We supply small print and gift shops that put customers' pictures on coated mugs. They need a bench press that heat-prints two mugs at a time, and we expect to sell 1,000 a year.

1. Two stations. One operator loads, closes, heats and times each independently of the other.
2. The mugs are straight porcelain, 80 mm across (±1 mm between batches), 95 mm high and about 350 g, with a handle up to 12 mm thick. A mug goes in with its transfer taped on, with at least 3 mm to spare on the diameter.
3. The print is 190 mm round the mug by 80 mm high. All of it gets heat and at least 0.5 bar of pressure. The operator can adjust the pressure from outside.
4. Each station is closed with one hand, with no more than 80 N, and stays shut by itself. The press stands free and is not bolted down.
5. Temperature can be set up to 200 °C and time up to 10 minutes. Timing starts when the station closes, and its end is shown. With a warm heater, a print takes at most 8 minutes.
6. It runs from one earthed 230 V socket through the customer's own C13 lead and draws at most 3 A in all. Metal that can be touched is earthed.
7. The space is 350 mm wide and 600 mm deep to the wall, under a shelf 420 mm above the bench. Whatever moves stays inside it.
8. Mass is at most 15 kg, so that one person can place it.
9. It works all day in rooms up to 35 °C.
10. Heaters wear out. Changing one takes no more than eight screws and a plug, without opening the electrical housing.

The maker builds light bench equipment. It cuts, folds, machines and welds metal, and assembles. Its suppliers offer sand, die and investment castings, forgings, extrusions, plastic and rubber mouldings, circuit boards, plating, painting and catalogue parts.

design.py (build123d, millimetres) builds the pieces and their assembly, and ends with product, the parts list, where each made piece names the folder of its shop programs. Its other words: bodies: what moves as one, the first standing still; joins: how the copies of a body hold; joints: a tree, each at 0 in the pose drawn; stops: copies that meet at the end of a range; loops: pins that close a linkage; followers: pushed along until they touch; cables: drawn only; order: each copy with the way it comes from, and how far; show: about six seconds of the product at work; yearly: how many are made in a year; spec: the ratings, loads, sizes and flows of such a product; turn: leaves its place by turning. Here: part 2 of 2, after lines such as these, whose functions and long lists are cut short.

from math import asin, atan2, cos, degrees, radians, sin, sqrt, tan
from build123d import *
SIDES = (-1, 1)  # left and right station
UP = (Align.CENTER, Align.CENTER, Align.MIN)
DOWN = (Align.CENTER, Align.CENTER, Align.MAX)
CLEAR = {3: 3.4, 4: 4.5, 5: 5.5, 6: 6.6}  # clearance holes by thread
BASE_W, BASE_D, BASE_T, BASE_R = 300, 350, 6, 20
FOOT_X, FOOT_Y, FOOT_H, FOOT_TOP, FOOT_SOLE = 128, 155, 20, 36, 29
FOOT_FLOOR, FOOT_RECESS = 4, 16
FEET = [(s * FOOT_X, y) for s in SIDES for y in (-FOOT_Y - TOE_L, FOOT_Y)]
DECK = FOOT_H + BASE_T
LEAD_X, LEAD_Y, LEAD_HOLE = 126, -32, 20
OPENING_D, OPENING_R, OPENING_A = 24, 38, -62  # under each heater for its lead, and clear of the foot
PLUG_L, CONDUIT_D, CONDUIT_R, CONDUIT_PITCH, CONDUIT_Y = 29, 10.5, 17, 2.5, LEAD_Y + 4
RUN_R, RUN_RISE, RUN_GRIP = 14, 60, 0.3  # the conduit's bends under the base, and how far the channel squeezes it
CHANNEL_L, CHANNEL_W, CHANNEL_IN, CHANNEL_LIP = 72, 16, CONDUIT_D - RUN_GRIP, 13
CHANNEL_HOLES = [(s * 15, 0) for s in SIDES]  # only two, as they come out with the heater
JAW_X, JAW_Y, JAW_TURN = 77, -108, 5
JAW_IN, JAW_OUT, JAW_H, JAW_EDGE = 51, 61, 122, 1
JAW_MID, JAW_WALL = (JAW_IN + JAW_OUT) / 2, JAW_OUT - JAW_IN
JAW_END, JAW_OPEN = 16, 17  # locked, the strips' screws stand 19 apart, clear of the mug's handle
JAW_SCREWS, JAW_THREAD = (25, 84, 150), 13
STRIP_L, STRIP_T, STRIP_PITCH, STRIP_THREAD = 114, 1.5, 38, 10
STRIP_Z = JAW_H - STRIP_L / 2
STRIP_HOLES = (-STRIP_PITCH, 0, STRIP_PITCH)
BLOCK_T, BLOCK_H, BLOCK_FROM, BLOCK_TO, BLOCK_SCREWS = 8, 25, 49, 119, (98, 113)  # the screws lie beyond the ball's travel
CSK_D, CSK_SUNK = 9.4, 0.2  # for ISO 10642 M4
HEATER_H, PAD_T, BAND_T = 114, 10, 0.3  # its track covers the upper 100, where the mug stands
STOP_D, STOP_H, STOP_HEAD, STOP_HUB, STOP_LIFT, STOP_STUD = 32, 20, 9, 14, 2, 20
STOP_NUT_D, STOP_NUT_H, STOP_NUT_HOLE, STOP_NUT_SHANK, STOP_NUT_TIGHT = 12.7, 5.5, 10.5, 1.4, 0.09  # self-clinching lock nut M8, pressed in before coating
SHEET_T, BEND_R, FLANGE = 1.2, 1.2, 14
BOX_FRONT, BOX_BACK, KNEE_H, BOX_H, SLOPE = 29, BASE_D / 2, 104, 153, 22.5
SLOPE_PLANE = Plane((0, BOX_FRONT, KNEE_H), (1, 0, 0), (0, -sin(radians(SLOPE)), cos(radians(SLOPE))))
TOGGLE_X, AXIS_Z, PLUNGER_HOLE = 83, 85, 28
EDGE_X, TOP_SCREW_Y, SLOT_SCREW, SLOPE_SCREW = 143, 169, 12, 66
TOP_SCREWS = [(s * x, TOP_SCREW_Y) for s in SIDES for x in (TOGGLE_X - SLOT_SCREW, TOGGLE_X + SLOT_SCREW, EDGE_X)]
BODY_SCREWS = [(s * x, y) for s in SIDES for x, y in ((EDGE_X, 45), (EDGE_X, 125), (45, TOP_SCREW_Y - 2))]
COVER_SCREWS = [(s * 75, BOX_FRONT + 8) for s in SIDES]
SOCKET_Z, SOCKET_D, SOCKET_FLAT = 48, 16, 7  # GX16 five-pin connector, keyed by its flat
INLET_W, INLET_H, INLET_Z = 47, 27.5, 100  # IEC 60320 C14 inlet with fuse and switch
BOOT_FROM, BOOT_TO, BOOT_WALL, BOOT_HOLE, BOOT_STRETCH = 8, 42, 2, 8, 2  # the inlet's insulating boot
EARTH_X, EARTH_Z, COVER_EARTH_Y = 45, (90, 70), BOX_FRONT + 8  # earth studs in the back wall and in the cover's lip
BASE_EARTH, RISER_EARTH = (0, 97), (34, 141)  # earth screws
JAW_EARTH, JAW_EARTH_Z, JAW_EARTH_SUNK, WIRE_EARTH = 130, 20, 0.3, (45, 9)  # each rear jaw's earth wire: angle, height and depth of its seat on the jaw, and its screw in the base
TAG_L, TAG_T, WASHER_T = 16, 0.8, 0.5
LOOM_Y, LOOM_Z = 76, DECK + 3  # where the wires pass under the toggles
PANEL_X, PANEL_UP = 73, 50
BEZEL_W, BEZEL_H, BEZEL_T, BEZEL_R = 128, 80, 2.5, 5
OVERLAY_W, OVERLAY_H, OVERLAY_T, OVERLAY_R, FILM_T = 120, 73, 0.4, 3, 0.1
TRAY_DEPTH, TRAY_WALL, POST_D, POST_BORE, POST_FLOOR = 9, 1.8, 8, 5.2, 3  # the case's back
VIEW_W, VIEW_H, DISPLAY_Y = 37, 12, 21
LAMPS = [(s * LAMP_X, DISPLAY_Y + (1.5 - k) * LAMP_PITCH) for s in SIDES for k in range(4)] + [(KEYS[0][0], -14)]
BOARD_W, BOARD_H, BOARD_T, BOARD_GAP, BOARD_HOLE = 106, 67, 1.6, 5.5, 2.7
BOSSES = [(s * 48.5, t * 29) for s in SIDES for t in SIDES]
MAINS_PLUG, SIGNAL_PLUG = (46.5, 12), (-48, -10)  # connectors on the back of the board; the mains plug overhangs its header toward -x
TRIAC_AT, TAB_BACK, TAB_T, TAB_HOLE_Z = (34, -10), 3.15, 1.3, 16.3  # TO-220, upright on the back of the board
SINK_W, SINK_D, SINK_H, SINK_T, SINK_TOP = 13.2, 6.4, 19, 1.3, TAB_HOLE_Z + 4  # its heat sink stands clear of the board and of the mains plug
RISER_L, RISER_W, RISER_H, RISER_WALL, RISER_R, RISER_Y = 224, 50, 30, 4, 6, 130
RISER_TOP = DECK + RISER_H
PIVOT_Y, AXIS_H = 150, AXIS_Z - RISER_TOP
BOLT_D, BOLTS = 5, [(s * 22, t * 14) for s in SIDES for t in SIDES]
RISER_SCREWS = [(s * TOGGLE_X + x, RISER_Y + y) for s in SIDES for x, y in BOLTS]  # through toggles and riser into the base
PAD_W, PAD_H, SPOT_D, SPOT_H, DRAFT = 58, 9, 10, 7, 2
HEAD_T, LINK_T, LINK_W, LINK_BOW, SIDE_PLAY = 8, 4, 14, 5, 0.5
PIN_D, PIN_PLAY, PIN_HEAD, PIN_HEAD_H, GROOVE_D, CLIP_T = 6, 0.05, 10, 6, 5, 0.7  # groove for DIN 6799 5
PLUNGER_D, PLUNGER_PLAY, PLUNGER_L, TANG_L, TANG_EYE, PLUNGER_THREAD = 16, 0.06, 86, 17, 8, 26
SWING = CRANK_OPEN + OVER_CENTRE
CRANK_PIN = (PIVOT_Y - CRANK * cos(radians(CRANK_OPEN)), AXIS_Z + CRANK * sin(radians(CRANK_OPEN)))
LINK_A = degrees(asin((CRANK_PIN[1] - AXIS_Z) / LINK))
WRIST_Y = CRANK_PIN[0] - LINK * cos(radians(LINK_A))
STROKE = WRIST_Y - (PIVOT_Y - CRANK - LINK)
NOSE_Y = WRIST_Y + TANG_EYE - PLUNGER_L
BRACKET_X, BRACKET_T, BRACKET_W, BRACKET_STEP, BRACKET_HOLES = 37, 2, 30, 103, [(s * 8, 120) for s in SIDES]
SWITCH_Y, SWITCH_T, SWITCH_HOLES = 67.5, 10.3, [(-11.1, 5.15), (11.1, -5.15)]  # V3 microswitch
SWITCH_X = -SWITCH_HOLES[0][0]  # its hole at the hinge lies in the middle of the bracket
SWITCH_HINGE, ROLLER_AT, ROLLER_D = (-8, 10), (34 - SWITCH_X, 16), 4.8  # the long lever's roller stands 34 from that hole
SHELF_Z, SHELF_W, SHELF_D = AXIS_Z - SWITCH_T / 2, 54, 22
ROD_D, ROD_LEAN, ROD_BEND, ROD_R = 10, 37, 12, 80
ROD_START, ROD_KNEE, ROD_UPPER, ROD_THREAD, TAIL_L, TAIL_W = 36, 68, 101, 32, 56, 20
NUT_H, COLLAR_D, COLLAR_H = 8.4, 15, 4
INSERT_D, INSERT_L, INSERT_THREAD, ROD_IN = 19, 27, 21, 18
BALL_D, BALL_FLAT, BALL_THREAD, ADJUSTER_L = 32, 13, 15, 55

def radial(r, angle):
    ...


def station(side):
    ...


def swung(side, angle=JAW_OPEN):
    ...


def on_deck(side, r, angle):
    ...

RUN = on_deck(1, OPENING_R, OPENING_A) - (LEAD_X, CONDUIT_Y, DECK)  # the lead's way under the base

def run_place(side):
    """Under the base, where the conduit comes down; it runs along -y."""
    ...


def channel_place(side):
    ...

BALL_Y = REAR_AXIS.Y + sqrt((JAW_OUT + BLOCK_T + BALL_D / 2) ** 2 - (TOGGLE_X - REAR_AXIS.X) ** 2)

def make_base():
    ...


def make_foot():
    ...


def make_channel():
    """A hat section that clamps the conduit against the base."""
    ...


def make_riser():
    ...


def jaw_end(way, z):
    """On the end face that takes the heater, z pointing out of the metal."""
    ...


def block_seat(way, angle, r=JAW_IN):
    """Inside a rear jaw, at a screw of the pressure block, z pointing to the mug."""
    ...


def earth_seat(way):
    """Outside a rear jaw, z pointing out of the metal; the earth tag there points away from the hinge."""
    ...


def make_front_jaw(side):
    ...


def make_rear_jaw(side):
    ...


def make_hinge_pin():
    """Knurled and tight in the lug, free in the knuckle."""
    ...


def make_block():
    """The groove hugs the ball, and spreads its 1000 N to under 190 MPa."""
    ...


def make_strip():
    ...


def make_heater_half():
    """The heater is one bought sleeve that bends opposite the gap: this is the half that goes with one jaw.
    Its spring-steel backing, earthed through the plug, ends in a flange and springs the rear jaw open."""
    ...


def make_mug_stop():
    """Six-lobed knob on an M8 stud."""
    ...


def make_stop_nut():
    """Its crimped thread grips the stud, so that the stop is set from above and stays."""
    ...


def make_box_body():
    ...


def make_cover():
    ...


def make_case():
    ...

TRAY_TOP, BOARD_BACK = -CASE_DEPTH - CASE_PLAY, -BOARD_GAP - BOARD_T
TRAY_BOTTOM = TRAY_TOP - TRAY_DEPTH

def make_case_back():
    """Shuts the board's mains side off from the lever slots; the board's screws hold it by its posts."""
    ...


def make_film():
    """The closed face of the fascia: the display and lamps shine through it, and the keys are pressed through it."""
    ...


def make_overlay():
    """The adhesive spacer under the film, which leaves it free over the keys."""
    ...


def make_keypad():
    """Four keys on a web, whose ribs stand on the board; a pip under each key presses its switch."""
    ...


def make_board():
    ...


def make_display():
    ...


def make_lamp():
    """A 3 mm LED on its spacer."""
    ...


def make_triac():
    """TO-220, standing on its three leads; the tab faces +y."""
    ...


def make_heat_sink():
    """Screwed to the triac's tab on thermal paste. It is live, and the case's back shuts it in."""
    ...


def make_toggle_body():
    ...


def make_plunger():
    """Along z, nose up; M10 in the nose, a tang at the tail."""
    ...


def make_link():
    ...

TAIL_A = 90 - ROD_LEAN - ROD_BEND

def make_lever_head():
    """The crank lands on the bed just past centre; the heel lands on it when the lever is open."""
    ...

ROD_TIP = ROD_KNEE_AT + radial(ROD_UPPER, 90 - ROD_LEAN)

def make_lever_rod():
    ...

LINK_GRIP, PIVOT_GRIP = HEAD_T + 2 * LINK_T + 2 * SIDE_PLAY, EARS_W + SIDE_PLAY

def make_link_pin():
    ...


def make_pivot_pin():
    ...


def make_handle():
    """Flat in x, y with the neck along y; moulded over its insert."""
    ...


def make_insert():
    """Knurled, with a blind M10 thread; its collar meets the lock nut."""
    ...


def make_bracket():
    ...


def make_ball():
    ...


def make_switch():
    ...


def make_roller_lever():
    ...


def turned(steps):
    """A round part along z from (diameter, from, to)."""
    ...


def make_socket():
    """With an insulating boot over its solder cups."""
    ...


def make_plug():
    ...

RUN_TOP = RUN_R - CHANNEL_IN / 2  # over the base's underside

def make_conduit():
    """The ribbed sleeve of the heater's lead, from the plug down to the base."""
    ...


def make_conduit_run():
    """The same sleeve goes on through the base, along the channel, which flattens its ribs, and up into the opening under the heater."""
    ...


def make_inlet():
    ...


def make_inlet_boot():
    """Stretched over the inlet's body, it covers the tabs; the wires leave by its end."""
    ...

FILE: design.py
def make_terminal_block():
    with BuildPart() as block:
        Box(22, 20, 10, align=UP)
        with GridLocations(14, 11, 2, 2):
            Cylinder(3.2, 16, align=UP)
            with Locations((0, 0, 16)):
                Hole(1.8, 8)
        Hole(CLEAR[3] / 2, 10)
    return block.part

def make_earth_tag():
    with BuildPart() as tag:
        with BuildSketch():
            Circle(4.3)
            Rectangle(4, TAG_L, align=(Align.CENTER, Align.MIN))
            Circle(2.15, mode=Mode.SUBTRACT)
        extrude(amount=TAG_T)
    return tag.part


def toothed_washer(bore, outer):
    with BuildPart() as washer:
        with BuildSketch():
            Circle(outer / 2)
            Circle(bore / 2, mode=Mode.SUBTRACT)
            with PolarLocations(outer / 2, 8):
                Rectangle(2, 1, mode=Mode.SUBTRACT)
        extrude(amount=WASHER_T)
    return washer.part


def pan_screw(d, length, head, high):
    with BuildPart() as screw:
        Cylinder(head / 2, high, align=UP)
        fillet(screw.edges().group_by(Axis.Z)[-1], high / 2)
        Cylinder(d / 2, length, align=DOWN)
        with Locations((0, 0, high), Pos(0, 0, high) * Rot(0, 0, 90)):
            Box(head * 0.55, d / 4, high * 0.6, align=DOWN, mode=Mode.SUBTRACT)
    return screw.part


def cap_screw(d, length, head, key):
    with BuildPart() as screw:
        add(turned([(head, 0, d), (d, -length, 0)]))
        with BuildSketch(Plane.XY.offset(d)):
            RegularPolygon(key / 2, 6, major_radius=False)
        extrude(amount=-d / 2, mode=Mode.SUBTRACT)
    return screw.part


def sunk_screw(d, length, head, key):
    with BuildPart() as screw:
        Cone(d / 2, head / 2, (head - d) / 2, align=DOWN)
        Cylinder(d / 2, length, align=DOWN)
        with BuildSketch():
            RegularPolygon(key / 2, 6, major_radius=False)
        extrude(amount=-d / 2, mode=Mode.SUBTRACT)
    return screw.part


def nut(d, flats, high):
    with BuildPart() as hexagon:
        Cylinder(flats * 0.58, high, align=UP)
        chamfer(hexagon.edges().filter_by(GeomType.CIRCLE), flats * 0.07)
        with BuildSketch():
            RegularPolygon(flats / 2, 6, major_radius=False)
            Circle(d / 2, mode=Mode.SUBTRACT)
        extrude(amount=high, mode=Mode.INTERSECT)
    return hexagon.part


def make_clip():
    with BuildPart() as clip:
        with BuildSketch():
            Circle(5.5)
            Circle(GROOVE_D / 2, mode=Mode.SUBTRACT)
            Rectangle(6, 4.2, align=(Align.MIN, Align.CENTER), mode=Mode.SUBTRACT)
        extrude(amount=CLIP_T)
    return clip.part


# ---------------------------------------------------------------- places

FLIP, FORWARD, BACKWARD = Rot(180, 0, 0), Rot(90, 0, 0), Rot(-90, 0, 0)  # z down, to the front, to the back
BOX = Pos(0, 0, DECK)


def panel(side):
    return BOX * SLOPE_PLANE.location * Pos(side * PANEL_X, PANEL_UP)


def triac_place(side):
    return panel(side) * Pos(*TRIAC_AT, BOARD_BACK) * Rot(0, 180, 0)


def lever(side):
    return Plane.YZ.location * Pos(PIVOT_Y, AXIS_Z, side * TOGGLE_X)


def grip(side):
    """At the foot of the handle's neck."""
    return lever(side) * Pos(ROD_TIP) * Rot(0, 0, -ROD_LEAN) * Rot(0, -90, 0) * Pos(0, COLLAR_H - ROD_IN)


def pin_place(side, y, z, length):
    """The head lies inboard."""
    return Pos(side * TOGGLE_X, y, z) * Rot(0, -90 * side, 0) * Pos(0, 0, length / 2)


def switch_place(side):
    return Pos(side * (BRACKET_X + SWITCH_X), SWITCH_Y, AXIS_Z) * Rot(0, 90 - 90 * side, 0)


def heater_place(side):
    return station(side) * Pos(-JAW_MID, 0, JAW_H / 2) * Rot(0, 0, side * JAW_OPEN / 2)


def strip_places(side):
    return [place * jaw_end(way, STRIP_Z) * Pos(0, 0, BAND_T) for place, way in ((station(side), -side), (swung(side), side))]


# Earth points, masked from paint and anodising: two studs in the box, one in the cover, a screw in the base and one in the riser, which bears the toggles,
# and for each rear jaw's wire a screw in the base and one in the jaw.
# Toothed washers bite under each tag, under the front jaws' screws and under the sockets' nuts.
STUDS = [*[Pos(EARTH_X, BOX_BACK, z) * FORWARD * Rot(0, 0, turn) for z, turn in zip(EARTH_Z, (0, 90))], Pos(EARTH_X, COVER_EARTH_Y, DECK)]
TAGS = [*[place * Pos(0, 0, SHEET_T) for place in STUDS], Pos(*BASE_EARTH, DECK) * Rot(0, 0, -90), Pos(*RISER_EARTH, RISER_TOP) * Rot(0, 0, 90),
        *[Pos(s * WIRE_EARTH[0], WIRE_EARTH[1], DECK) * Rot(0, 0, 180) for s in SIDES], *[swung(s) * earth_seat(s) for s in SIDES]]
JAW_SEATS = [Pos(on_deck(s, JAW_MID, -a)) * Pos(0, 0, -BASE_T) * FLIP for s in SIDES for a in JAW_SCREWS]
SOCKET_SEATS = [Pos(s * LEAD_X, BOX_FRONT + SHEET_T, SOCKET_Z) * BACKWARD for s in SIDES]
INLET = Pos(0, BOX_BACK, INLET_Z) * BACKWARD
LINK_PINS = ((WRIST_Y, AXIS_Z), CRANK_PIN)
PINS = [(*at, LINK_GRIP) for at in LINK_PINS] + [(PIVOT_Y, AXIS_Z, PIVOT_GRIP)]

if __name__ == "__main__":
    foot, channel, hinge_pin, block, strip, heater, mug_stop = make_foot(), make_channel(), make_hinge_pin(), make_block(), make_strip(), make_heater_half(), make_mug_stop()
    case, overlay, keypad, board, display, lamp = make_case(), make_overlay(), make_keypad(), make_board(), make_display(), make_lamp()
    toggle_body, plunger, link, link_pin, pivot_pin, clip = make_toggle_body(), make_plunger(), make_link(), make_link_pin(), make_pivot_pin(), make_clip()
    lever_head, lever_rod, handle, insert, ball, adjuster = make_lever_head(), make_lever_rod(), make_handle(), make_insert(), make_ball(), turned([(10, -ADJUSTER_L, 0)])
    bracket, switch, roller_lever, socket, plug, conduit = make_bracket(), make_switch(), make_roller_lever(), make_socket(), make_plug(), make_conduit()
    case_back, film, conduit_run, triac, heat_sink = make_case_back(), make_film(), make_conduit_run(), make_triac(), make_heat_sink()
    m10_nut, stop_nut, socket_nut = nut(10, 16, NUT_H), make_stop_nut(), nut(SOCKET_D, 19, 3)
    earth_washer, jaw_washer, socket_washer = toothed_washer(4.3, 8), toothed_washer(5.3, 10), toothed_washer(16.3, 22)
    foot_screw, strip_screw, m4_screw = pan_screw(6, 10, 12, 4.6), pan_screw(4, 10, 8, 3.1), pan_screw(4, 8, 8, 3.1)
    channel_screw, m3_screw = pan_screw(3, 6, 5.6, 2.4), pan_screw(3, 16, 5.6, 2.4)
    cover_screw, box_screw, board_screw = pan_screw(3.5, 9.5, 6.6, 2.9), pan_screw(3.5, 13, 6.6, 2.9), pan_screw(2.2, 9.5, 4.2, 1.8)
    toggle_screw, jaw_screw, block_screw = cap_screw(BOLT_D, 45, 8.5, 4), cap_screw(5, 16, 8.5, 4), sunk_screw(4, 16, 9, 2.5)
    stud, tag, m4_nut, m3_nut = turned([(4, 0, 12)]), make_earth_tag(), nut(4, 7, 3.2), nut(3, 5.5, 2.4)
    assembly = Compound(children=[
        Pos(0, 0, FOOT_H) * make_base(),  # Base-1
        *[Pos(*at) * foot for at in FEET],  # Foot
        *[Pos(*at, FOOT_H - FOOT_FLOOR) * FLIP * foot_screw for at in FEET],  # Foot screw
        *[channel_place(s) * channel for s in SIDES],  # Channel
        *[channel_place(s) * Pos(x, y, -SHEET_T) * FLIP * channel_screw for s in SIDES for x, y in CHANNEL_HOLES],  # Channel screw
        Pos(0, RISER_Y, DECK + RISER_H / 2) * make_riser(),  # Riser-1
        *[Pos(s * JAW_X, JAW_Y, DECK + STOP_LIFT) * mug_stop for s in SIDES],  # Mug stop
        *[Pos(s * JAW_X, JAW_Y, FOOT_H) * stop_nut for s in SIDES],  # Stop nut
        station(-1) * make_front_jaw(-1),  # Left front jaw-1
        station(1) * make_front_jaw(1),  # Right front jaw-1
        swung(-1) * make_rear_jaw(-1),  # Left rear jaw-1
        swung(1) * make_rear_jaw(1),  # Right rear jaw-1
        *[place * jaw_washer for place in JAW_SEATS],  # Jaw washer
        *[place * Pos(0, 0, WASHER_T) * jaw_screw for place in JAW_SEATS],  # Jaw screw
        *[station(s) * Pos(-JAW_MID, 0) * end * hinge_pin for s in SIDES for end in (Pos(0, 0, JAW_H), FLIP)],  # Hinge pin

        *[swung(s) * Pos(0, 0, AXIS_Z - DECK) * Rot(90 - 90 * s, 0, 0) * Rot(0, 0, BLOCK_FROM) * block for s in SIDES],  # Pressure block
        *[swung(s) * block_seat(s, a, JAW_IN + CSK_SUNK) * block_screw for s in SIDES for a in BLOCK_SCREWS],  # Block screw
        *[heater_place(s) * Rot(90 + 90 * s, 0, 0) * heater for s in SIDES],  # Heater front
        *[heater_place(s) * Rot(90 - 90 * s, 0, 0) * heater for s in SIDES],  # Heater rear
        *[place * strip for s in SIDES for place in strip_places(s)],  # Strip
        *[place * Pos(x, 0, STRIP_T) * strip_screw for s in SIDES for place in strip_places(s) for x in STRIP_HOLES],  # Strip screw
        *[Pos(s * TOGGLE_X, PIVOT_Y, RISER_TOP) * toggle_body for s in SIDES],  # Toggle body
        *[Pos(x, y, RISER_TOP + SPOT_H) * toggle_screw for x, y in RISER_SCREWS],  # Toggle screw
        *[Pos(s * TOGGLE_X, NOSE_Y, AXIS_Z) * FORWARD * plunger for s in SIDES],  # Plunger
        *[Plane.YZ.location * Pos(WRIST_Y, AXIS_Z, s * TOGGLE_X + t * (HEAD_T + LINK_T + SIDE_PLAY) / 2 - LINK_T / 2) * Rot(0, 0, LINK_A) * link for s in SIDES for t in SIDES],  # Link
        *[pin_place(s, *at, LINK_GRIP) * link_pin for s in SIDES for at in LINK_PINS],  # Link pin
        *[pin_place(s, *PINS[2]) * pivot_pin for s in SIDES],  # Pivot pin
        *[pin_place(s, y, z, length) * Pos(0, 0, -length - CLIP_T - 0.05) * Rot(0, 0, 90 + 90 * s) * clip for s in SIDES for y, z, length in PINS],  # Pin clip
        *[lever(s) * lever_head for s in SIDES],  # Lever head
        *[lever(s) * lever_rod for s in SIDES],  # Lever rod
        *[grip(s) * handle for s in SIDES],  # Handle

        *[grip(s) * FORWARD * insert for s in SIDES],  # Handle insert
        *[grip(s) * FORWARD * Pos(0, 0, COLLAR_H) * m10_nut for s in SIDES],  # Handle nut
        *[Pos(s * TOGGLE_X, BALL_Y, AXIS_Z) * FORWARD * ball for s in SIDES],  # Ball
        *[Pos(s * TOGGLE_X, BALL_Y + BALL_FLAT - BALL_THREAD, AXIS_Z) * FORWARD * adjuster for s in SIDES],  # Adjuster rod
        *[Pos(s * TOGGLE_X, NOSE_Y, AXIS_Z) * FORWARD * m10_nut for s in SIDES],  # Adjuster nut
        *[Pos(s * BRACKET_X, 0, RISER_TOP) * bracket for s in SIDES],  # Switch bracket
        *[Pos(s * BRACKET_X + x, y, RISER_TOP + BRACKET_T) * m4_screw for s in SIDES for x, y in BRACKET_HOLES],  # Bracket screw
        *[switch_place(s) * switch for s in SIDES],  # Microswitch
        *[switch_place(s) * roller_lever for s in SIDES],  # Roller lever
        *[Pos(s * (BRACKET_X + SWITCH_X + x), SWITCH_Y + y, SHELF_Z + SWITCH_T) * m3_screw for s in SIDES for x, y in SWITCH_HOLES],  # Switch screw
        *[Pos(s * (BRACKET_X + SWITCH_X + x), SWITCH_Y + y, SHELF_Z - BRACKET_T) * FLIP * m3_nut for s in SIDES for x, y in SWITCH_HOLES],  # Switch nut
        Pos(0, RISER_Y, RISER_TOP) * make_terminal_block(),  # Terminal block-1
        Pos(0, RISER_Y, RISER_TOP + 10) * m3_screw,  # Terminal screw-1
        BOX * make_box_body(),  # Box body-1
        BOX * make_cover(),  # Cover-1
        *[Pos(x, y, FOOT_H) * FLIP * box_screw for x, y in BODY_SCREWS + COVER_SCREWS],  # Box screw
        *[BOX * Pos(x, y, BOX_H) * cover_screw for x, y in TOP_SCREWS],  # Cover screw
        *[BOX * SLOPE_PLANE.location * Pos(s * EDGE_X, SLOPE_SCREW) * cover_screw for s in SIDES],  # Cover screw
        INLET * make_inlet(),  # Mains inlet-1
        INLET * make_inlet_boot(),  # Inlet boot-1
        *[place * stud for place in STUDS],  # Earth stud
        *[place * earth_washer for place in TAGS],  # Earth washer
        *[place * Pos(0, 0, WASHER_T) * tag for place in TAGS],  # Earth tag
        *[place * Pos(0, 0, TAG_T + WASHER_T) * m4_nut for place in TAGS[:3]],  # Earth nut
        *[place * Pos(0, 0, TAG_T + WASHER_T) * m4_screw for place in TAGS[3:]],  # Earth screw
        *[Pos(s * LEAD_X, BOX_FRONT, SOCKET_Z) * FORWARD * socket for s in SIDES],  # Socket
        *[place * socket_washer for place in SOCKET_SEATS],  # Socket washer
        *[place * Pos(0, 0, WASHER_T) * socket_nut for place in SOCKET_SEATS],  # Socket nut
        *[Pos(s * LEAD_X, BOX_FRONT, SOCKET_Z) * FORWARD * plug for s in SIDES],  # Plug
        *[Pos(s * LEAD_X, 0) * conduit for s in SIDES],  # Conduit
        *[run_place(s) * conduit_run for s in SIDES],  # Conduit run
        *[panel(s) * case for s in SIDES],  # Case
        *[panel(s) * case_back for s in SIDES],  # Case back
        *[panel(s) * Pos(0, 0, BEZEL_T - FILM_T - OVERLAY_T) * overlay for s in SIDES],  # Overlay
        *[panel(s) * Pos(0, 0, BEZEL_T - FILM_T) * film for s in SIDES],  # Overlay film
        *[panel(s) * keypad for s in SIDES],  # Keypad
        *[panel(s) * Pos(0, 0, BOARD_BACK) * board for s in SIDES],  # Board
        *[panel(s) * Pos(0, DISPLAY_Y, -BOARD_GAP) * display for s in SIDES],  # Display
        *[panel(s) * Pos(x, y, -BOARD_GAP) * lamp for s in SIDES for x, y in LAMPS],  # Lamp
        *[triac_place(s) * triac for s in SIDES],  # Triac
        *[triac_place(s) * heat_sink for s in SIDES],  # Heat sink
        *[triac_place(s) * Pos(0, TAB_BACK - TAB_T, TAB_HOLE_Z) * FORWARD * channel_screw for s in SIDES],  # Sink screw
        *[triac_place(s) * Pos(0, TAB_BACK + SINK_T, TAB_HOLE_Z) * BACKWARD * m3_nut for s in SIDES],  # Sink nut
        *[panel(s) * Pos(x, y, BOARD_BACK - POST_FLOOR) * FLIP * board_screw for s in SIDES for x, y in BOSSES],  # Board screw
    ])


def made(folder, material, finish, **more):
    return {"folder": folder, "material": material, "finish": finish, **more}


def bought(name, material, finish, **more):
    return {"bought": name, "material": material, "finish": finish, **more}


def copies(name, count):
    return [f"{name}-{k + 1}" for k in range(count)]


def own(name, n, count):
    """The copies that belong to station n, which has `count` of them."""
    return copies(name, n * count)[-count:]


def both(*names):
    return [c for name in names for c in copies(name, 2)]


def point(place):
    return list(place.position)


def way(place, sign=1):
    return list(place.z_axis.direction * sign)


def thread(male, d, pitch, z0, z1):
    return {"male": male, "d": d, "pitch": pitch, "from": [0, 0, z0], "to": [0, 0, z1]}


def put(names, direction=None, travel=None):
    names = [names] if isinstance(names, str) else names
    return {"put": names, **({"from": list(direction), "travel": travel} if direction else {})}


def core_wire(colour, *through, d=2):
    """Through points (at, heading), on the frame unless a body is named after them."""
    return {"d": d, "finish": colour + " plastic", "through": [[(*body, "frame")[0], list(at), list(heading)] for at, heading, *body in through]}


def tag_end(k):
    return point(TAGS[k - 1] * Pos(0, TAG_L, WASHER_T + TAG_T / 2))


def earthing(k):
    """The steps that fit earth tag k."""
    return [put(name, way(TAGS[k - 1]), 15) for name in (f"Earth washer-{k}", f"Earth tag-{k}", f"Earth nut-{k}" if k <= 3 else f"Earth screw-{k - 3}")]


def on_board(side, plug, dy, depth, sign):
    """A pole of a connector on the back of the board, and the wire's way through the case's back; sign -1 leads away from the board."""
    return [(point(panel(side) * Pos(plug[0], plug[1] + dy, z)), way(panel(side), sign)) for z in (TRAY_BOTTOM - 2, BOARD_BACK - depth)[::sign]]


def wiring(side):
    """Live and neutral to the board; its triac to the heater, and back to neutral; thermocouple (plus on pin 3) and lever switch to the board.
    The mains wires are double-insulated. Pin 5 earths the heater's backing from the cover's stud."""
    mains = lambda k, sign: on_board(side, MAINS_PLUG, 7.62 * (2 - k), 15, sign)
    signal = lambda k: on_board(side, SIGNAL_PLUG, 2.5 * (k - 2.5), 7, -1)
    pin = lambda k: [(Vector(side * LEAD_X, BOX_FRONT + 14, SOCKET_Z) + radial(2.5, 72 * k - 27).rotate(Axis.X, 90), FRONT)]
    tab = lambda y: [(point(switch_place(side) * Pos(x, y)), (side, 0, 0)) for x in (-43, -23)]
    live, neutral = [(post(-1, -1), ABOVE)], [(post(1, -1), ABOVE)]

    def run(colour, lane, start, end, d=2):
        """Wires that cross the toggle drop in the middle of the box and lie on the base, clear of all that moves."""
        a, b = (abs(Vector(p[0][0]).X) > TOGGLE_X for p in (start, end))
        y, out = LOOM_Y + 2.5 * lane, b - a
        under = [((side * 5, y, RISER_TOP + 8), (0, 0, -out)), *[((side * (TOGGLE_X + x), y, LOOM_Z), (side * out, 0, 0)) for x in (-35, 18)]]
        return core_wire(colour, *start, *(under[::out] if out else []), *end, d=d)

    along = way(run_place(side) * FORWARD)
    return [run("brown", 0, live, mains(1, 1)), run("blue", 1, neutral, mains(2, 1)), run("black", 2, mains(3, -1), pin(1)), run("blue", 3, neutral, pin(2)),
            run("green", 4, signal(2), pin(3), 1.2), run("white", 5, signal(1), pin(4), 1.2), run("grey", -1, signal(3), tab(-3), 1.2), run("grey", 6, signal(4), tab(3), 1.2),
            core_wire(EARTH, (tag_end(3), (0, 1, 0.3)), ((side * TOGGLE_X, LOOM_Y - 5, LOOM_Z), (side, 0, 0)), *pin(5)),
            core_wire("black", ((side * LEAD_X, BOX_FRONT - PLUG_L + 4, SOCKET_Z), FRONT), ((side * LEAD_X, CONDUIT_Y + CONDUIT_R, SOCKET_Z), FRONT),
                      ((side * LEAD_X, CONDUIT_Y, SOCKET_Z - CONDUIT_R), BELOW), (point(run_place(side) * Pos(0, 0, RUN_TOP)), BELOW),
                      *[(point(run_place(side) * Pos(0, y, -CHANNEL_IN / 2)), along) for y in (-RUN_R, OPENING_D / 2 - RUN.length)],
                      (on_deck(side, OPENING_R + 2, OPENING_A) + (0, 0, (JAW_H - HEATER_H) / 2), ABOVE), d=6)]


def post(x, y):
    """On the terminal block: live on the left, neutral on the right."""
    return 7 * x, RISER_Y + 5.5 * y, RISER_TOP + 8


def inlet_tab(k):
    """A tab of the inlet, and the wire's way out of the boot."""
    return ((14 * k, BOX_BACK - 27, INLET_Z), FRONT), ((2.2 * k, BOX_BACK - BOOT_TO, INLET_Z), FRONT)


ABOVE, BELOW, FRONT, BACK = (0, 0, 1), (0, 0, -1), (0, -1, 0), (0, 1, 0)
STEEL, STRONG, TURNING, SHEET, EXTRUDED = "mild steel S235", "structural steel S355", "free-cutting steel 11SMnPb30", "steel DC01", "aluminium 6063-T6"
EARTH = "#7fb82e"
ADJUSTER_IN = BALL_Y + BALL_FLAT - BALL_THREAD + ADJUSTER_L - NOSE_Y
bodies, joins, joints, stops, loops, followers = {"frame": []}, [], [], [], [], []
toggles, controllers, jaws = [], [], []

for n, s, hand in ((1, -1, "left"), (2, 1, "right")):
    x, front, rear = s * TOGGLE_X, f"{hand.title()} front jaw-1", f"{hand.title()} rear jaw-1"
    links, link_pins, clips, strips, strip_screws = own("Link", n, 2), own("Link pin", n, 2), own("Pin clip", n, 3), own("Strip", n, 2), own("Strip screw", n, 6)
    hinge_pins, inboard = own("Hinge pin", n, 2), (-s, 0, 0)
    bodies |= {
        f"{hand} lever": [f"{name}-{n}" for name in ("Lever head", "Lever rod", "Handle", "Handle insert", "Handle nut")] + [link_pins[1], clips[1]],
        f"{hand} links": links,
        f"{hand} plunger": [f"Plunger-{n}", link_pins[0], clips[0]],
        f"{hand} ball": [f"Ball-{n}", f"Adjuster rod-{n}"],
        f"{hand} lock nut": [f"Adjuster nut-{n}"],
        f"{hand} jaw": [rear, f"Heater rear-{n}", f"Pressure block-{n}", *own("Block screw", n, 2), strips[1], *strip_screws[3:],
                         f"Earth washer-{7 + n}", f"Earth tag-{7 + n}", f"Earth screw-{4 + n}"],
        f"{hand} roller": [f"Roller lever-{n}"],
        f"{hand} stop": [f"Mug stop-{n}"]}
    joins += [[f"Lever rod-{n}", f"Lever head-{n}", "weld"],  # MIG fillets along the notch, without their beads
              [f"Handle-{n}", f"Handle insert-{n}", "overmould"],
              [f"Ball-{n}", f"Adjuster rod-{n}", "glue"],  # thread locker, so that the ball turns the rod both ways
              *[[pin, front, "press"] for pin in hinge_pins],
              [f"Case-{n}", "Cover-1", "snap"], [f"Overlay-{n}", f"Case-{n}", "glue"], [f"Overlay film-{n}", f"Overlay-{n}", "glue"],
              *[[part, f"Board-{n}", "solder"] for part in [f"Display-{n}", f"Triac-{n}", *own("Lamp", n, len(LAMPS))]],
              [f"Conduit-{n}", f"Plug-{n}", "clamp"], [f"Stop nut-{n}", "Base-1", "press"]]
    joints += [
        {"name": f"{hand} lever", "type": "hinge", "on": "frame", "moves": f"{hand} lever", "at": [x, PIVOT_Y, AXIS_Z], "axis": [1, 0, 0], "range": [0, SWING]},
        {"name": f"{hand} links", "type": "hinge", "on": f"{hand} lever", "moves": f"{hand} links", "at": [x, *CRANK_PIN], "axis": [1, 0, 0]},
        {"name": f"{hand} plunger", "type": "slide", "on": "frame", "moves": f"{hand} plunger", "at": [x, NOSE_Y, AXIS_Z], "axis": FRONT, "range": [0, STROKE]},
        {"name": f"{hand} pressure", "type": "screw", "on": f"{hand} plunger", "moves": f"{hand} ball", "at": [x, NOSE_Y, AXIS_Z], "axis": FRONT, "pitch": 1.5,
         "range": [(ADJUSTER_IN - PLUNGER_THREAD + 0.5) / 1.5 * 360, (ADJUSTER_IN - 11) / 1.5 * 360],  # forward no stop ends it: it is taken as far as the locked jaw can follow
         "after": {f"{hand} lock nut": 1440}, "holds_by": [f"Adjuster nut-{n}", f"Plunger-{n}"]},
        {"name": f"{hand} lock nut", "type": "screw", "on": f"{hand} ball", "moves": f"{hand} lock nut", "at": [x, NOSE_Y, AXIS_Z], "axis": FRONT, "pitch": 1.5,
         "range": [0, (NOSE_Y - NUT_H - BALL_Y - BALL_FLAT) / 1.5 * 360]},
        {"name": f"{hand} stop", "type": "screw", "on": "frame", "moves": f"{hand} stop", "at": [s * JAW_X, JAW_Y, DECK], "axis": BELOW, "pitch": 1.25,
         "range": [(STOP_LIFT - STOP_STUD) / 1.25 * 360, STOP_LIFT / 1.25 * 360],  # the nut grips it over the lowest 8 mm
         "comes_out": True, "holds_by": [f"Stop nut-{n}", f"Mug stop-{n}"]},
        {"name": f"{hand} jaw", "type": "hinge", "on": "frame", "moves": f"{hand} jaw", "at": list(on_deck(s, JAW_MID, 180)), "axis": [0, 0, -s], "range": [-7, JAW_OPEN + 10]},  # from the ball screwed home to the strips' screws meeting
        {"name": f"{hand} roller", "type": "hinge", "on": "frame", "moves": f"{hand} roller", "at": point(switch_place(s) * Pos(SWITCH_HINGE)), "axis": [0, 0, -s], "range": [0, 9]}]
    stops += [{"joint": f"{hand} lever", "at": at, "between": [f"Lever head-{n}", f"Toggle body-{n}"]} for at in (0, SWING)]
    loops += [{"between": [f"{hand} links", f"{hand} plunger"], "at": [x, WRIST_Y, AXIS_Z], "axis": [1, 0, 0]}]
    followers += [{"joint": f"{hand} jaw", "between": [f"Pressure block-{n}", f"Ball-{n}"], "toward": -1},  # the heater's backing springs it open
                  {"joint": f"{hand} roller", "between": [f"Roller lever-{n}", link_pins[0]], "toward": -1}]
    ends = strip_places(s)
    toggles += [
        {"group": f"{hand} lever", "steps": [put(f"Lever head-{n}"), put(f"Lever rod-{n}", (0, cos(radians(TAIL_A)), sin(radians(TAIL_A))), 30)]},
        {"group": f"{hand} toggle", "steps": [
            put(f"Toggle body-{n}"), put(f"Plunger-{n}", FRONT, 100), put(f"@{hand} lever", ABOVE, 40), put(f"Pivot pin-{n}", inboard, 35), put(clips[2], ABOVE, 15),
            put(links[0], (-1, 0, 0), 20), put(links[1], (1, 0, 0), 20), put(link_pins, inboard, 30), put(clips[:2], ABOVE, 15)]},
        {"group": f"{hand} switch", "steps": [put(f"Switch bracket-{n}"), put([f"Microswitch-{n}", f"Roller lever-{n}"], ABOVE, 20), put(own("Switch screw", n, 2), ABOVE, 25),
                                              put(own("Switch nut", n, 2), BELOW, 8)]}]
    normal, behind_tab = way(panel(s)), triac_place(s) * BACKWARD
    controllers += [
        {"group": f"{hand} triac", "steps": [put(f"Heat sink-{n}"), put(f"Triac-{n}", way(behind_tab, -1), 10), put(f"Sink screw-{n}", way(behind_tab, -1), 10),
                                             put(f"Sink nut-{n}", way(behind_tab), 10)]},
        {"group": f"{hand} board", "steps": [put(f"Board-{n}"), put([f"Display-{n}", *own("Lamp", n, len(LAMPS))], normal, 15), put(f"@{hand} triac", way(panel(s), -1), 15)]},
        {"group": f"{hand} controller", "steps": [put(f"Case-{n}"), put(f"Keypad-{n}", way(panel(s), -1), 35), put(f"@{hand} board", way(panel(s), -1), 35),
                                                  put(f"Case back-{n}", way(panel(s), -1), 25), put(own("Board screw", n, 4), way(panel(s), -1), 40),
                                                  put(f"Overlay-{n}", normal, 10), put(f"Overlay film-{n}", normal, 10)]}]
    jaws += [
        {"group": f"{hand} rear jaw", "steps": [put(rear), put(f"Pressure block-{n}", BACK, 20),
                                                *[put(c, way(swung(s) * block_seat(s, a)), 20) for c, a in zip(own("Block screw", n, 2), BLOCK_SCREWS)], *earthing(7 + n)]},
        {"group": f"{hand} jaws", "steps": [
            put(front), put(f"@{hand} rear jaw", BACK, 30), put(hinge_pins[0], ABOVE, 35), put(hinge_pins[1], BELOW, 35), put([f"Heater front-{n}", f"Heater rear-{n}"], ABOVE, 130),
            *[step for k, end in enumerate(ends) for step in (put(strips[k], ABOVE, 130), put(strip_screws[3 * k:3 * k + 3], way(end), 12))]]},
        {"group": f"{hand} handle", "steps": [put(f"Handle insert-{n}"), put(f"Handle-{n}", way(grip(s) * BACKWARD), 35)]}]

cables = [core_wire("brown", *inlet_tab(-1), (post(-1, 1), BELOW)), core_wire("blue", *inlet_tab(0), (post(1, 1), BELOW)), *wiring(-1), *wiring(1),
          core_wire(EARTH, *inlet_tab(1), ((EARTH_X - 10, BOX_BACK - BOOT_TO - 3, EARTH_Z[0] + 22), (1, 1, 0.5)), (tag_end(1), BELOW)),
          core_wire(EARTH, (tag_end(2), (-1, -1, 0)), (tag_end(5), (0, -1, -1))),
          core_wire(EARTH, (tag_end(5), (0, -1, 1)), ((TAG_L, RISER_Y - 10, RISER_TOP + 6), FRONT), ((TAG_L, BASE_EARTH[1], RISER_TOP), BELOW), (tag_end(4), BELOW)),
          core_wire(EARTH, (tag_end(4), (1, 0, 0.3)), (tag_end(3), (0, -1, -0.3))),
          *[core_wire(EARTH, (tag_end(7 + n), way(TAGS[6 + n] * BACKWARD), f"{hand} jaw"), (tag_end(5 + n), (0, 1, -0.3)))
            for n, hand in ((1, "left"), (2, "right"))]]  # flexible, from each rear jaw to the base
LEVER_WAY = way(grip(1) * BACKWARD)
MICROSWITCH = bought("microswitch V3 with long roller lever and gold contacts, 30 V 0.1 A", "PBT-GF30", "black plastic")
HEATER = bought("mug heater sleeve for 80 mm, 230 V 280 W, PTFE-faced silicone sponge on a spring-steel backing, "
                "with K thermocouple, thermostat, thermal fuse and an earth wire to the backing", "silicone", "#8a4a34 plastic", grams=120)
CONDUIT = bought("corrugated conduit NW 7.5", "PA6", "black plastic")
CONNECTOR = "GX16 five-pin connector, 250 V 5 A"

product = {
    "name": "Twin mug heat transfer press",
    "yearly": 1000,
    "pieces": {
        "Base": made("base", STEEL, "dark grey paint"),
        "Foot": made("foot", "silicone", "black rubber"),  # the hot jaws warm the base
        "Channel": made("channel", SHEET, "zinc steel"),
        "Riser": made("riser", STEEL, "zinc steel"),
        "Left front jaw": made("left_front_jaw", EXTRUDED, "aluminium"),
        "Right front jaw": made("right_front_jaw", EXTRUDED, "aluminium"),
        "Left rear jaw": made("left_rear_jaw", EXTRUDED, "aluminium"),
        "Right rear jaw": made("right_rear_jaw", EXTRUDED, "aluminium"),
        "Hinge pin": made("hinge_pin", "stainless steel 303", "stainless steel"),
        "Pressure block": made("pressure_block", EXTRUDED, "aluminium"),
        "Strip": made("strip", SHEET, "zinc steel"),
        "Toggle body": made("toggle_body", "ductile iron", "black paint"),
        "Plunger": made("plunger", TURNING, "zinc steel", threads=[thread(False, 10, 1.5, 0, -PLUNGER_THREAD)]),
        "Link": made("link", STRONG, "zinc steel"),
        "Link pin": made("link_pin", TURNING, "zinc steel"),
        "Pivot pin": made("pivot_pin", TURNING, "zinc steel"),
        "Lever head": made("lever_head", STRONG, "zinc steel"),

        "Lever rod": made("lever_rod", STRONG, "zinc steel", threads=[{"male": True, "d": 10, "pitch": 1.5, "from": list(ROD_TIP), "to": list(ROD_TIP - radial(ROD_THREAD, 90 - ROD_LEAN))}]),
        "Handle": made("handle", "PA6-GF30", "#303236 plastic"),
        "Handle insert": made("handle_insert", TURNING, "zinc steel", threads=[thread(False, 10, 1.5, COLLAR_H, COLLAR_H - INSERT_THREAD)]),
        "Switch bracket": made("switch_bracket", SHEET, "zinc steel"),
        "Box body": made("box_body", SHEET, "#e4e4e0 paint"),
        "Cover": made("cover", SHEET, "#e4e4e0 paint"),
        "Case": made("case", "ABS V0", "#303236 plastic"),
        "Case back": made("case_back", "ABS V0", "#303236 plastic"),
        "Overlay": made("overlay", "PVC", "#c9ccd1 plastic"),
        "Overlay film": made("overlay_film", "PET", "clear", flexible=True),
        "Keypad": made("keypad", "silicone", "#55585e plastic"),
        "Board": made("board", "FR4", "green plastic"),
        "Heater front": HEATER,
        "Heater rear": HEATER,
        "Mug stop": bought("six-lobed knob 32 with stud M8 x 20", "bakelite", "black plastic", threads=[thread(True, 8, 1.25, 0, -STOP_STUD)]),
        "Stop nut": bought("all-metal self-locking clinch nut M8", "bolt steel 23MnB4", "zinc steel", threads=[thread(False, 8, 1.25, -STOP_NUT_H, STOP_NUT_SHANK)]),
        "Adjuster rod": bought(f"stud DIN 976 M10 x {ADJUSTER_L}, grade 8.8", "bolt steel 23MnB4", "zinc steel", threads=[thread(True, 10, 1.5, 0, -ADJUSTER_L)]),
        "Ball": bought("ball knob 32 with steel bush M10", "bakelite", "black plastic", threads=[thread(False, 10, 1.5, -BALL_FLAT, -BALL_FLAT + BALL_THREAD)]),
        "Microswitch": MICROSWITCH,
        "Roller lever": MICROSWITCH,
        "Terminal block": bought("finger-safe terminal block, two poles for 4 mm2, 250 V 10 A", "PA6", "white plastic"),
        "Mains inlet": bought("snap-in IEC C14 inlet with two-pole rocker switch and fuse 3.15 A 5 x 20, 250 V", "PA6", "black plastic"),
        "Inlet boot": bought("insulating boot for an IEC inlet with switch", "TPE", "black rubber"),
        "Earth tag": bought("crimp ring terminal M4 with insulation grip, for the earth wires", "brass C260", "brass"),
        "Earth washer": bought("toothed lock washer DIN 6797 A4.3", "spring steel", "zinc steel"),
        "Jaw washer": bought("toothed lock washer DIN 6797 A5.3", "spring steel", "zinc steel"),
        "Socket washer": bought("toothed lock washer for a 16 mm panel socket", "spring steel", "zinc steel"),
        "Socket": bought(CONNECTOR + ", panel socket with female contacts and insulating boot", "zinc", "chrome", threads=[thread(True, SOCKET_D, 1, -10, 0), thread(True, SOCKET_D, 1, 2, 8)]),
        "Socket nut": bought("panel nut M16 x 1", "zinc", "chrome", threads=[thread(False, SOCKET_D, 1, 0, 3)]),
        "Plug": bought(CONNECTOR + ", cable plug with pins, coupling ring, cable clamp and conduit sleeve", "zinc", "chrome",
                       threads=[thread(False, SOCKET_D, 1, 2, 8)]),
        "Conduit": CONDUIT,
        "Conduit run": CONDUIT,
        "Display": bought("four-digit seven-segment LED display LTC-4627JR", "PC", "#4a0d0d plastic"),
        "Lamp": bought("red LED 3 mm on a spacer, 2 V 10 mA", "PC", "red plastic"),
        "Triac": bought("triac BT138-600 in TO-220, 600 V 12 A", "copper", "black plastic", grams=2),
        "Heat sink": bought("channel heat sink for TO-220, 13.2 x 6.4 x 19, anodised, 32 K/W", "aluminium 1050-H14", "black anodised aluminium"),
        **{name: {"bought": size} for name, size in {
            "Foot screw": "ISO7045 M6x10", "Channel screw": "ISO7045 M3x6", "Jaw screw": "ISO4762 M5x16",
            "Block screw": "ISO10642 M4x16", "Strip screw": "ISO7045 M4x10", "Toggle screw": "ISO4762 M5x45", "Pin clip": "DIN6799 5", "Handle nut": "ISO4032 M10",
            "Adjuster nut": "ISO4032 M10", "Bracket screw": "ISO7045 M4x8", "Switch screw": "ISO7045 M3x16",
            "Terminal screw": "ISO7045 M3x16", "Box screw": "TAPPING 3.5x13", "Cover screw": "TAPPING 3.5x9.5", "Earth stud": "STUD M4x12", "Earth nut": "ISO4032 M4",
            "Earth screw": "ISO7045 M4x8", "Switch nut": "ISO4032 M3", "Board screw": "TAPPING 2.2x9.5", "Sink screw": "ISO7045 M3x6", "Sink nut": "ISO4032 M3"}.items()}},
    "bodies": bodies,
    "joins": joins + [["Mains inlet-1", "Box body-1", "snap"], ["Inlet boot-1", "Mains inlet-1", "press"],
                      *[[c, "Box body-1", "press"] for c in both("Earth stud")], ["Earth stud-3", "Cover-1", "press"]],  # self-clinching studs, pressed in before coating; without the flush heads that sink into the sheet
    "joints": joints, "stops": stops, "loops": loops, "followers": followers, "cables": cables,
    "spec": {"volts": 230, "watts": 560, "size": [BASE_W, None, None], "grams": 13800, "hot": {c: 260 for c in both("Heater front", "Heater rear")},
             "work": [{"drive": f"{hand} lever", "by": "hand", "out": f"{hand} plunger", "travel": round(STROKE), "newtons": 1000} for hand in ("left", "right")],
             "loads": [{"joint": f"{hand} lever", "newtons": 80} for hand in ("left", "right")]},
    "order": [
        put("Base-1"), put(both("Stop nut"), BELOW, 10), put("Riser-1", ABOVE, 20), *earthing(4),
        *toggles, put(["@left toggle", "@right toggle"], ABOVE, 30), put(copies("Toggle screw", 8), ABOVE, 60), *earthing(5),
        put("@left switch", ABOVE, 50), put("@right switch", ABOVE, 50), put(copies("Bracket screw", 4), ABOVE, 20),
        put("Terminal block-1", ABOVE, 20), put("Terminal screw-1", ABOVE, 25),
        {"group": "box", "steps": [put("Box body-1"), put(both("Earth stud"), BACK, 15), put("Mains inlet-1", BACK, 35), put("Inlet boot-1", FRONT, 25), *earthing(1), *earthing(2)]},
        put("@box", BACK, 200), put(copies("Box screw", 6), BELOW, 20),
        *controllers,
        {"group": "cover", "steps": [put("Cover-1"), put("Earth stud-3", BELOW, 15), *earthing(3),
                                     put(["@left controller", "@right controller"], way(panel(1)), 35), put(both("Socket"), FRONT, 20), put(both("Socket washer"), BACK, 25), put(both("Socket nut"), BACK, 25)]},
        put("@cover", FRONT, 160), put(copies("Cover screw", 6), ABOVE, 15), put(copies("Cover screw", 8)[6:], way(panel(1)), 15), put(copies("Box screw", 8)[6:], BELOW, 20),
        put(both("Adjuster rod"), FRONT, 45), put(both("Adjuster nut"), FRONT, 45), put(both("Ball"), FRONT, 25),
        put(both("Mug stop"), ABOVE, 30),
        *jaws, *[put(f"@{hand} jaws", ABOVE, 130) | {"turn": {"at": list(on_deck(s, JAW_MID, 180)), "axis": [0, 0, -s], "angle": 5}}  # swung back until the ball lies in its groove
                 for s, hand in ((-1, "left"), (1, "right"))],
        put(copies("Jaw washer", 6), BELOW, 10), put(copies("Jaw screw", 6), BELOW, 25), *earthing(6), *earthing(7),
        *[{"group": f"lead {n}", "steps": [put(f"Plug-{n}"), put(f"Conduit-{n}", FRONT, 10)]} for n in (1, 2)],
        {"put": ["@lead 1", "@lead 2"], "path": [[0, -8.3, 0], [0, 0, 130]]}, put(both("Conduit run"), BELOW, 20),  # each hangs on its heater, and is fed through the base
        put(both("Channel"), BELOW, 20), put(copies("Channel screw", 4), BELOW, 20),
        put(copies("Foot", 4), BELOW, 10), put(copies("Foot screw", 4), BELOW, 30),
        put(both("Handle nut"), LEVER_WAY, 40), put(["@left handle", "@right handle"], LEVER_WAY, 30)],
    "show": [{"light": True, "seconds": 0.6}, {"move": {"left lever": SWING}, "seconds": 1.3}, {"move": {"right lever": SWING}, "seconds": 1.3},
             {"light": True, "seconds": 1}, {"move": {"left lever": 0}, "seconds": 1}, {"move": {"right lever": 0}, "seconds": 1}],
}
